Subject: Tactile push button for our control boards

Hello,

We build control boards for kitchen appliances and instruments. We need a tactile push button: a small, normally open switch that clicks and conducts only while it is held. We use 20 million a year and aim to pay no more than 5 US cents each.

Our boards are fixed. They are 1.6 mm thick, with four 1.0 mm holes on 6.5 x 4.5 mm. The two holes 6.5 mm apart share a track, which the switch must bridge permanently; pressing joins one such pair to the other. The button must go in with less than 10 N and resist a 1 N pull until it is soldered. Its legs should project 1 to 2.5 mm below the board.

Above the board there is room for 8 x 8 mm, up to 4.5 mm high. Above that, only the pressed part may pass, through a 5 mm opening. The panel's posts need its top at 8.0 mm over the board, within 0.2 mm.

The click should come at 1.5 to 2.5 N, with the force then falling by at least 30%. We would like 0.25 mm of travel and accept 0.15 to 0.4 mm. It mustn't rattle. People press hard, so allow for 30 N.

It switches 50 mA at 12 V DC, with 100 milliohms at most when closed, and must withstand 250 V AC when open. We expect 100,000 presses at -20 to 60 °C in damp kitchens. Boards are wave soldered at 255 °C for 5 s and aren't washed. Plastic that holds live metal must be UL 94 V-0.

We assume a normal switch maker's plant and suppliers: spring winding, turning, moulding, die casting, presswork, plating, welding, rubber moulding, printing and automatic assembly.

Regards,
Purchasing, control boards

The designer's answer:

**What the board, the panel and the finger ask**

The board fixes four legs in two joined pairs. The panel allows a housing under 4.5 mm and a narrow stem up to 8.0 mm. Three load cases matter: the click at about 2 N, repeated 100,000 times; a 30 N press against the lower stop; and the squeeze on the legs as they enter the board. Heights below are from the board's top face.

**Decisions**

1. **One steel dome gives the click, the contact and the return.** A coil spring's force only rises with travel, so it needs a second device to lose 30%. A rubber dome with a conductive pill clicks, but even an 8 mm disc, 0.5 mm thick, with a resistivity of about 30 ohm·mm, has 30 × 0.5 / 50 = 0.3 ohm. The limit is 0.1 ohm. A shallow metal dome does all three jobs in one piece.

2. **The dome is 4.8 mm across, 0.05 mm thick and rises 0.16 mm.** It is extra-hard 301 stainless strip, silvered for contact. I estimate a 2.0 N peak, a fall to 1.0 N and 900 MPa of tension, against a yield of about 1300 MPa. All of this needs testing.

3. **Two ribs carry the rim, and a lower contact waits under the crown.** The rib tops are 0.25 mm above the cavity's floor and the centre contact is 0.16 mm above it. The crown therefore passes just below the rim before it lands, in the dip after the click.

4. **The plunger presses the dome by 0.05 mm at rest.** If the cavity's depth, the plunger and the dome each scatter by 0.02 mm, together they scatter by 0.02 × √3 = 0.035 mm. The preload exceeds that, so the plunger stays against the cover unless all three errors fall the same way and nearly at full size. The travel left is 0.25 + 0.16 - 0.05 - 0.16 = 0.20 mm.

5. **Two flat terminals share one level.** The front one joins two legs to the centre contact by a 2.4 mm wide tongue. The rear one joins the other two legs to the ribs by two arms. Each bridges its own pair of holes. The strips stay 0.52 mm apart, with plastic between them, for the 250 V test. Both are 0.2 mm brass, silver plated. They can come from one die on one carrier strip, which serves the price.

6. **Kinked legs hold the button until it is soldered.** A straight 0.6 x 0.2 mm leg is loose in a 1.0 mm hole. Each leg kinks outward to 3.86 mm from the axis, while the hole's wall meets the leg's edges at 3.65 mm. The kink is squeezed in by 0.2 mm and springs partly out again, with its apex 0.25 mm below the board.

7. **The base is moulded round the terminals.** Terminals pushed into slots would need two more assembly steps and leave gaps for flux. Moulded in, they are gripped by the plastic as it shrinks. PBT-GF30 V0 has the flame rating, where thick enough, and takes up hardly any water, so damp doesn't upset the preload as it would in nylon.

8. **A hard press goes straight into the board.** A 3.6 mm round standoff under the centre contact stands level with the four outer feet. Without it, 30 N would bend the 0.55 mm floor. The smallest plastic section behind the contact is a 1.4 mm disc less a 0.6 mm pin hole: 30 / 1.26 = 24 MPa on average, against a strength of about 120 MPa for PBT-GF30.

9. **A tall stem stands on a low housing.** The housing's highest points are at 3.7 mm, so the stem alone reaches 8.0 mm. The acetal plunger has a 3.5 mm stem, tapering to 3.1 mm, and a 4.7 mm flange under the cover. A 1.6 mm pip loads only the dome's crown. At 30 N the pip bears on the 1.4 mm contact, through the dome, with 30 / 1.54 = 19 MPa on average, well under acetal's yield of about 60 MPa.

10. **A flat steel cover is staked on four posts.** A cover with folded clips would be about 6.5 mm wide and would fit, but it adds forming stations to the die and catches to the base. The price favours a flat 0.25 mm plate. The posts are 0.9 mm in 1.0 mm holes, with 1.3 mm heads, so each head overlaps its hole by 0.15 mm all round.

**Making 20 million a year**

At this number dies and moulds pay for every piece.

- **Terminals:** stamped in a progressive die as one flat frame, with shallow embossed contacts; plated on the reel. The legs are formed after moulding, because the mould must shut on a flat frame.
- **Base:** injection moulded on the reel, parted at the frame's top face, with 0.5° of draft above it. A pin under each contact holds it against the steel and keeps it bare; this leaves three 0.6 mm holes. Notches under the legs make room for the bending tool.
- **Dome:** crowned and cut from silvered strip. Bent freely to an 18 mm radius, the strip's surface strains by 0.025 / 18 = 0.14%, far below yield, and springs back flat. So it is gripped outside the dome's edge and stretched over a tighter crown.
- **Plunger:** injection moulded, parted at the flange's top. The stem's taper is its draft. The gate sits on a flat of the flange, where its stub has about 0.5 mm to the cavity's wall.
- **Cover:** pierced with five holes, blanked from 304 stainless and tumbled, so that no burr meets the stem.
- **Bought:** strip, plating and moulding granulate; no finished pieces.

**From carrier strip to finished switch**

1. Feed the plated frame into the mould and mould the base round it.
2. Crop the carriers and form the legs. Clean the cavity.
3. Drop in the dome, crown up.
4. Set the plunger on it, pip down.
5. Lower the cover over the stem and posts.
6. Clamp the cover and hot stake all four posts in one stroke.
7. Test force, return, open circuit and closed resistance.

**Check against the brief**

- **Room above the board:** met. It is 6.8 mm over the legs, 6.0 mm the other way and 3.7 mm high.
- **5 mm opening:** met. The stem is at most 3.5 mm thick, and leaning as far as it can its top moves about 0.5 mm.
- **Top at 8.0 mm:** met at nominal size, 3.05 + 4.95 mm; base and stem must each hold 0.1 mm to stay within 0.2 mm.
- **Board holes and joined pairs:** met. Leg tips stand on 6.6 x 4.5 mm and clear the 1.0 mm holes.
- **Projection below the board:** met, 3.4 - 1.6 = 1.8 mm.
- **Insertion and pull:** to be tested. I estimate 3 to 5 N in and 2 to 3 N out.
- **Click force and fall:** to be tested. I estimate 2.0 N and 50%. An error of 0.015 mm in the dome's rise moves the peak by about 0.4 N, so its die needs correcting at try-out. The 0.02 mm assumed above would take it out of range, so the rise must hold 0.015 mm.
- **Travel:** met at nominal size, 0.20 mm, but short of the preferred 0.25 mm. Errors of 0.02 mm each in the cavity's depth, the plunger and the contact's height could add up and leave 0.14 mm, under the 0.15 mm allowed, so each must be held to 0.016 mm and the travel measured on first samples. More would stress this dome harder.
- **Rattle:** to be tested. The 0.05 mm preload covers the likely scatter of 0.035 mm, but not three full errors of 0.02 mm that add up. With the closer limits above they total 0.047 mm.
- **30 N press:** the plastics bear it by the working above; the dome is to be tested.
- **Closed resistance at 50 mA:** to be tested. I estimate 20 to 50 milliohms, which relies on the silver.
- **250 V AC:** to be tested. The dome's free rim sags to an estimated 0.16 mm above the centre terminal at rest, and 0.11 mm during a press.
- **100,000 presses, temperature range and soldering:** to be tested. The dome's high stress makes life the main doubt. Its 900 MPa must be checked against the strip's fatigue strength; if too high, the dome must be wider or flatter. PBT melts at about 225 °C; if the legs loosen in soldering, the base needs a higher-melting plastic.
- **UL 94 V-0:** not shown. A grade's rating holds only from its listed thickness up, and the base, the only plastic that holds live metal, has 0.35 mm under the strips: the grade must be listed for that, or the floor thickened. The acetal plunger, which isn't V-0, only rests on the dome.
- **5 cents:** not costed; metal, plating, moulding and assembly are still to be priced. The shared terminal strip, flat cover and staked posts serve it.

Three weak points remain. The stem's play in the cover is 0.20 mm at rest and about 0.22 mm when pressed, because of the taper. At the gate's flat, the flange overlaps the cover's hole by only 0.10 mm when centred, and by nothing when pushed fully aside. It overlaps by 0.50 mm over 292° of its rim, so the plunger can't come out. Nothing seals the stem. The boards aren't washed, but kitchen damp gets in: closed resistance must be tested after damp storage, and a seal added if it exceeds 100 milliohms.

design.py (build123d, millimetres) builds the pieces and their assembly, and ends with product, the parts list, where each made piece names the folder of its shop programs. Its other words: bodies: what moves as one, the first standing still; joins: how the copies of a body hold; joints: a tree, each at 0 in the pose drawn; flexible: thin and springy; stops: copies that meet at the end of a range; order: each copy with the way it comes from, and how far; show: about six seconds of the product at work; set: formed after fitting; bends: pressed aside as the other moves; yearly: how many are made in a year; spec: the ratings, loads, sizes and flows of such a product.

FILE: design.py
"""Tactile push button, 6 x 6 x 8 mm, through-hole, normally open."""
from math import pi, radians, tan

from build123d import *


# Standard face: four 1.0 holes on 6.5 x 4.5 in a 1.6 circuit board
SPAN, LEG_PITCH, BOARD_T = 6.5, 4.5, 1.6
HEIGHT, LEG_L = 8, 3.4  # over and under the seat on the board
STROKE = 0.2

# Base
BODY, BODY_H, CORNER_R, DRAFT = 6, 2.7, 0.4, 0.5
FOOT, FOOT_H, FOOT_X = 0.9, 0.35, 2
NOTCH_W, NOTCH_H, NOTCH_DEEP = 0.9, 0.35, 0.3  # room under each leg for the anvil that it is bent over
POST_PITCH, HEAD_D, HEAD_H, HEAD_R = 4.3, 1.3, 0.4, 0.3
POST_D = 0.9
CAVITY_D = 4.9  # its floor is flush with the strip, so that contact and ribs stand clear
ANVIL_D = 3.6  # a fifth standoff, which backs the centre contact against the board
PIN_D = 0.6  # holes of the pins that clamp contact and ribs against the mould's face

# Terminals: one flat lead frame, whose legs are cropped and formed after moulding
STRIP_T, LEG_W, BEND_R, TIP_R = 0.2, 0.6, 0.2, 0.25
LEG_X = BODY / 2 + BEND_R + STRIP_T / 2  # the first bend starts at the wall
KINK_X = SPAN / 2 + 0.55
KNEE_DEEP, KINK_DEEP, TIP_L = 0.9, BOARD_T + 0.25, 0.6
CONTACT_D, TONGUE_W = 1.4, 2.4
PAD_X, RIB_W, RIB_L, RIB_H, RIB_R = 2.25, 0.25, 1.6, 0.25, 0.1
ARM_W, ARM_END, ROOT_R = 1.05, 1.4, 0.1

# Snap dome, extra-hard strip: 0.6 N at rest, 2.0 N at the peak; it closes in the dip, at 1.0 N and 900 MPa of tension
DOME_D, DOME_T, DOME_RISE = 4.8, 0.05, 0.16
PRELOAD = 0.05  # more than the 0.035 by which cavity, plunger and dome scatter; the dome is drawn free
DOME_R = (DOME_D**2 / 4 + DOME_RISE**2) / (2 * DOME_RISE)
CONTACT_H = RIB_H + DOME_RISE - PRELOAD - STROKE  # the crown snaps through to just below its rim

# Plunger
STEM_D, STEM_TOP_D, STEM_R = 3.5, 3.1, 0.15
FLANGE_D, FLANGE_T = CAVITY_D - 0.2, 0.8
GATE_Y = FLANGE_D / 2 - 0.4  # a flat on the flange keeps the gate's stub off the cavity's wall
PIP_D, PIP_ROOT_D = 1.6, 2
PIP_R = 20  # its face is crowned like the snapped dome

# Cover
COVER, COVER_T, COVER_HOLE_D = 5.9, 0.25, 3.7
POST_HOLE_D = POST_D + 0.1

# Levels in base and terminals, from the top of the strip, where the mould parts
BODY_Z = -STRIP_T - NOTCH_H
SEAT_Z = BODY_Z - FOOT_H
TIP_Z = SEAT_Z - LEG_L
PIP_Z = RIB_H + DOME_RISE + DOME_T - PRELOAD
COVER_Z = BODY_Z + BODY_H

# Middle line of a leg, from the switch's axis to the tip; the board's hole bends the kink in by 0.2, and it springs out below
LEG_LINE = [(0, -STRIP_T / 2), (LEG_X, -STRIP_T / 2), (LEG_X, SEAT_Z - KNEE_DEEP),
            (KINK_X, SEAT_Z - KINK_DEEP), (LEG_X, TIP_Z + TIP_L), (LEG_X, TIP_Z)]
ON_FACE = (Align.CENTER, Align.CENTER, Align.MIN)


def emboss(top, height):
    """A solid bump with a flat top and walls at 45 degrees, standing on z = 0."""
    with BuildPart() as bump:
        with BuildSketch():
            add(top)
            offset(amount=height)
        with BuildSketch(Plane.XY.offset(height)):
            add(top)
        loft(ruled=True)
    return bump.part


def contact_bump():
    return emboss(Circle(CONTACT_D / 2), CONTACT_H)


def rib_bump():
    return emboss(RectangleRounded(RIB_W, RIB_L, RIB_R), RIB_H)


def rail_line(formed):
    """Middle line of a rail and its two legs, from tip to tip; as stamped it is straight."""
    line = FilletPolyline(*[(-x, z) for x, z in LEG_LINE[:0:-1]], *LEG_LINE[1:], radius=BEND_R + STRIP_T / 2)
    return line if formed else Line((-line.length / 2, -STRIP_T / 2), (line.length / 2, -STRIP_T / 2))


def terminal(side, arm_xs, arm_w, bump, formed):
    """A rail at the front (side -1) or rear (side 1) with a leg at each end, and arms with embossed contacts."""
    rail_y = side * LEG_PITCH / 2
    line = Plane.XZ.offset(-rail_y) * rail_line(formed)
    with BuildPart() as strip:
        # rail and legs
        with BuildSketch(Plane(line @ 0, x_dir=(0, 1, 0), z_dir=line % 0)):
            Rectangle(LEG_W, STRIP_T)
        sweep(path=line)
        tips = [strip.faces().sort_by_distance(line @ end)[0] for end in (0, 1)]
        fillet([edge for tip in tips for edge in tip.edges().sort_by(SortBy.LENGTH)[:2]], TIP_R)
        # arms
        with BuildSketch() as plan:
            with Locations((0, rail_y)):
                Rectangle(BODY, LEG_W)
            with Locations([(x, (rail_y - side * ARM_END) / 2) for x in arm_xs]):
                Rectangle(arm_w, LEG_PITCH / 2 + ARM_END)
            fillet(plan.vertices().group_by(Axis.Y)[1].sort_by(Axis.X)[1:-1], ROOT_R)
        extrude(amount=-STRIP_T)
        # contacts
        with Locations([(x, 0, 0) for x in arm_xs]):
            add(bump)
            with Locations((0, 0, -STRIP_T)):
                add(bump, mode=Mode.SUBTRACT)
    return strip.part


def make_centre_terminal(formed=True):
    """Joins the front legs to the round contact under the dome's crown."""
    return terminal(-1, [0], TONGUE_W, contact_bump(), formed)


def make_outer_terminal(formed=True):
    """Joins the rear legs to the two ribs that carry the dome's rim."""
    return terminal(1, [-PAD_X, PAD_X], ARM_W, rib_bump(), formed)


def housing(staked):
    """The base's outer form and cavity; as moulded, its posts are straight and hold their heads' volume."""
    lean = COVER_Z * tan(radians(DRAFT))
    with BuildPart() as head:
        Cylinder(HEAD_D / 2, HEAD_H, align=ON_FACE)
        fillet(head.edges().sort_by(Axis.Z)[-1], HEAD_R)
    with BuildPart() as base:
        # body, drafted above the parting
        for z, side in ((BODY_Z, BODY), (0, BODY), (COVER_Z, BODY - 2 * lean)):
            with BuildSketch(Plane.XY.offset(z)):
                RectangleRounded(side, side, CORNER_R)
        loft(ruled=True)
        # standoffs
        with BuildSketch(Plane.XY.offset(SEAT_Z)), GridLocations(2 * FOOT_X, BODY - FOOT, 2, 2):
            Rectangle(FOOT, FOOT)
        extrude(amount=FOOT_H)
        with Locations((0, 0, SEAT_Z)):
            Cylinder(ANVIL_D / 2, FOOT_H, align=ON_FACE)
        # notches under the legs
        with BuildSketch(Plane.XY.offset(BODY_Z)), GridLocations(BODY, LEG_PITCH, 2, 2):
            Rectangle(2 * NOTCH_DEEP, NOTCH_W)
        extrude(amount=NOTCH_H, mode=Mode.SUBTRACT)
        # cavity
        Cone(CAVITY_D / 2, CAVITY_D / 2 + lean, COVER_Z, align=ON_FACE, mode=Mode.SUBTRACT)
        # posts
        with Locations((0, 0, COVER_Z)), GridLocations(POST_PITCH, POST_PITCH, 2, 2):
            Cylinder(POST_D / 2, COVER_T, align=ON_FACE)
            with Locations((0, 0, COVER_T)):
                if staked:
                    add(head.part)
                else:
                    Cylinder(POST_D / 2, head.part.volume / (pi * POST_D**2 / 4), align=ON_FACE)
    return base.part


def make_base(staked=True, grow=1):
    """The moulding round both terminals; in the hot mould it is larger by grow, and the metal is not."""
    body = scale(housing(staked), grow, about=(0, 0, 0))
    terminals = [make_centre_terminal(formed=False), make_outer_terminal(formed=False)]
    contact, rib = contact_bump(), rib_bump()
    with BuildPart() as base:
        add(body)
        # the melt fills contact and ribs from below, and backs them
        add(contact)
        with GridLocations(2 * PAD_X, 0, 2, 1):
            add(rib)
        # a clamping pin under each
        with BuildSketch(Plane.XY.offset(RIB_H - STRIP_T)), GridLocations(PAD_X, 0, 3, 1):
            Circle(PIN_D / 2)
        extrude(amount=TIP_Z, mode=Mode.SUBTRACT)
        add(terminals, mode=Mode.SUBTRACT)
    return base.part


def make_snap_dome():
    """Moving contact and return spring: a spherical cap with its rim on z = 0."""
    with BuildPart() as dome:
        with BuildSketch(Plane.XZ):
            with BuildLine():
                inner = RadiusArc((0, DOME_RISE), (DOME_D / 2, 0), DOME_R)
                outer = RadiusArc((0, DOME_RISE + DOME_T), (DOME_D / 2, DOME_T), DOME_R)
                Line(inner @ 0, outer @ 0)
                Line(inner @ 1, outer @ 1)
            make_face()
        revolve(axis=Axis.Z)
    return dome.part


def make_plunger():
    """Stem, flange and pip; z = 0 is the face that stops against the cover."""
    top, tip = SEAT_Z + HEIGHT - COVER_Z, PIP_Z - COVER_Z
    with BuildPart() as plunger:
        with BuildSketch(Plane.XZ):
            with BuildLine():
                pip = TangentArc((0, tip), (PIP_D / 2, tip + PIP_D**2 / (8 * PIP_R)), tangent=(1, 0))
                Polyline(pip @ 1, (PIP_ROOT_D / 2, -FLANGE_T), (FLANGE_D / 2, -FLANGE_T), (FLANGE_D / 2, 0),
                         (STEM_D / 2, 0), (STEM_TOP_D / 2, top), (0, top), pip @ 0)
            make_face()
        revolve(axis=Axis.Z)
        fillet(plunger.edges().sort_by(Axis.Z)[-1], STEM_R)
        split(bisect_by=Plane.XZ.offset(-GATE_Y))
    return plunger.part


def make_cover():
    """Guides the stem and keeps the flange in."""
    with BuildPart() as cover:
        with BuildSketch():
            RectangleRounded(COVER, COVER, CORNER_R)
            Circle(COVER_HOLE_D / 2, mode=Mode.SUBTRACT)
            with GridLocations(POST_PITCH, POST_PITCH, 2, 2):
                Circle(POST_HOLE_D / 2, mode=Mode.SUBTRACT)
        extrude(amount=COVER_T)
    return cover.part


if __name__ == "__main__":
    assembly = Compound(children=[
        Location((0, 0, -TIP_Z)) * make_base(),  # Base-1
        Location((0, 0, -TIP_Z)) * make_centre_terminal(),  # Centre terminal-1
        Location((0, 0, -TIP_Z)) * make_outer_terminal(),  # Outer terminal-1
        Location((0, 0, RIB_H - TIP_Z)) * make_snap_dome(),  # Snap dome-1
        Location((0, 0, COVER_Z - TIP_Z)) * make_plunger(),  # Plunger-1
        Location((0, 0, COVER_Z - TIP_Z)) * make_cover(),  # Cover-1
    ])

product = {
    "name": "Tactile push button 6 x 6 x 8 mm",
    "yearly": 20_000_000,
    "pieces": {
        "Base": {"folder": "base", "material": "PBT-GF30 V0", "finish": "black plastic", "set": True},
        "Centre terminal": {"folder": "centre_terminal", "material": "brass C260", "finish": "silver", "set": True},
        "Outer terminal": {"folder": "outer_terminal", "material": "brass C260", "finish": "silver", "set": True},
        "Snap dome": {"folder": "dome", "material": "stainless spring steel 301", "finish": "silver", "flexible": True},
        "Plunger": {"folder": "plunger", "material": "acetal (POM)", "finish": "black plastic"},
        "Cover": {"folder": "cover", "material": "stainless steel 304", "finish": "stainless steel"},
    },
    "bodies": {"frame": ["Base-1"], "plunger": ["Plunger-1"]},
    "joins": [
        ["Base-1", "Centre terminal-1", "overmould"],
        ["Base-1", "Outer terminal-1", "overmould"],
        ["Base-1", "Cover-1", "stake"],
    ],
    "joints": [{"name": "press", "type": "slide", "on": "frame", "moves": "plunger",
                "at": [0, 0, COVER_Z - TIP_Z], "axis": [0, 0, -1], "range": [0, STROKE]}],
    "stops": [
        {"joint": "press", "at": 0, "between": ["Plunger-1", "Cover-1"]},
        {"joint": "press", "at": STROKE, "between": ["Plunger-1", "Centre terminal-1"]},  # the dome's crown lies between them and closes the circuit
    ],
    "bends": [["Snap dome-1", "Plunger-1"]],
    "order": [
        {"put": ["Centre terminal-1", "Outer terminal-1"]},  # flat, on their carriers
        {"put": ["Base-1"], "from": [0, 0, 1], "travel": 6},  # it isn't slid on but moulded round the terminals
        {"put": ["Snap dome-1"], "from": [0, 0, 1], "travel": 6},
        {"put": ["Plunger-1"], "from": [0, 0, 1], "travel": 6},
        {"put": ["Cover-1"], "from": [0, 0, 1], "travel": 8},  # over the straight posts, which are then hot staked
    ],
    "show": [{"move": {"press": to}, "seconds": 1} for to in (STROKE, 0) * 3],
    "spec": {
        "size": [None, BODY, LEG_L + HEIGHT], "grams": 0.25, "volts": 12,
        "loads": [{"joint": "press", "newtons": 30}],
    },
}
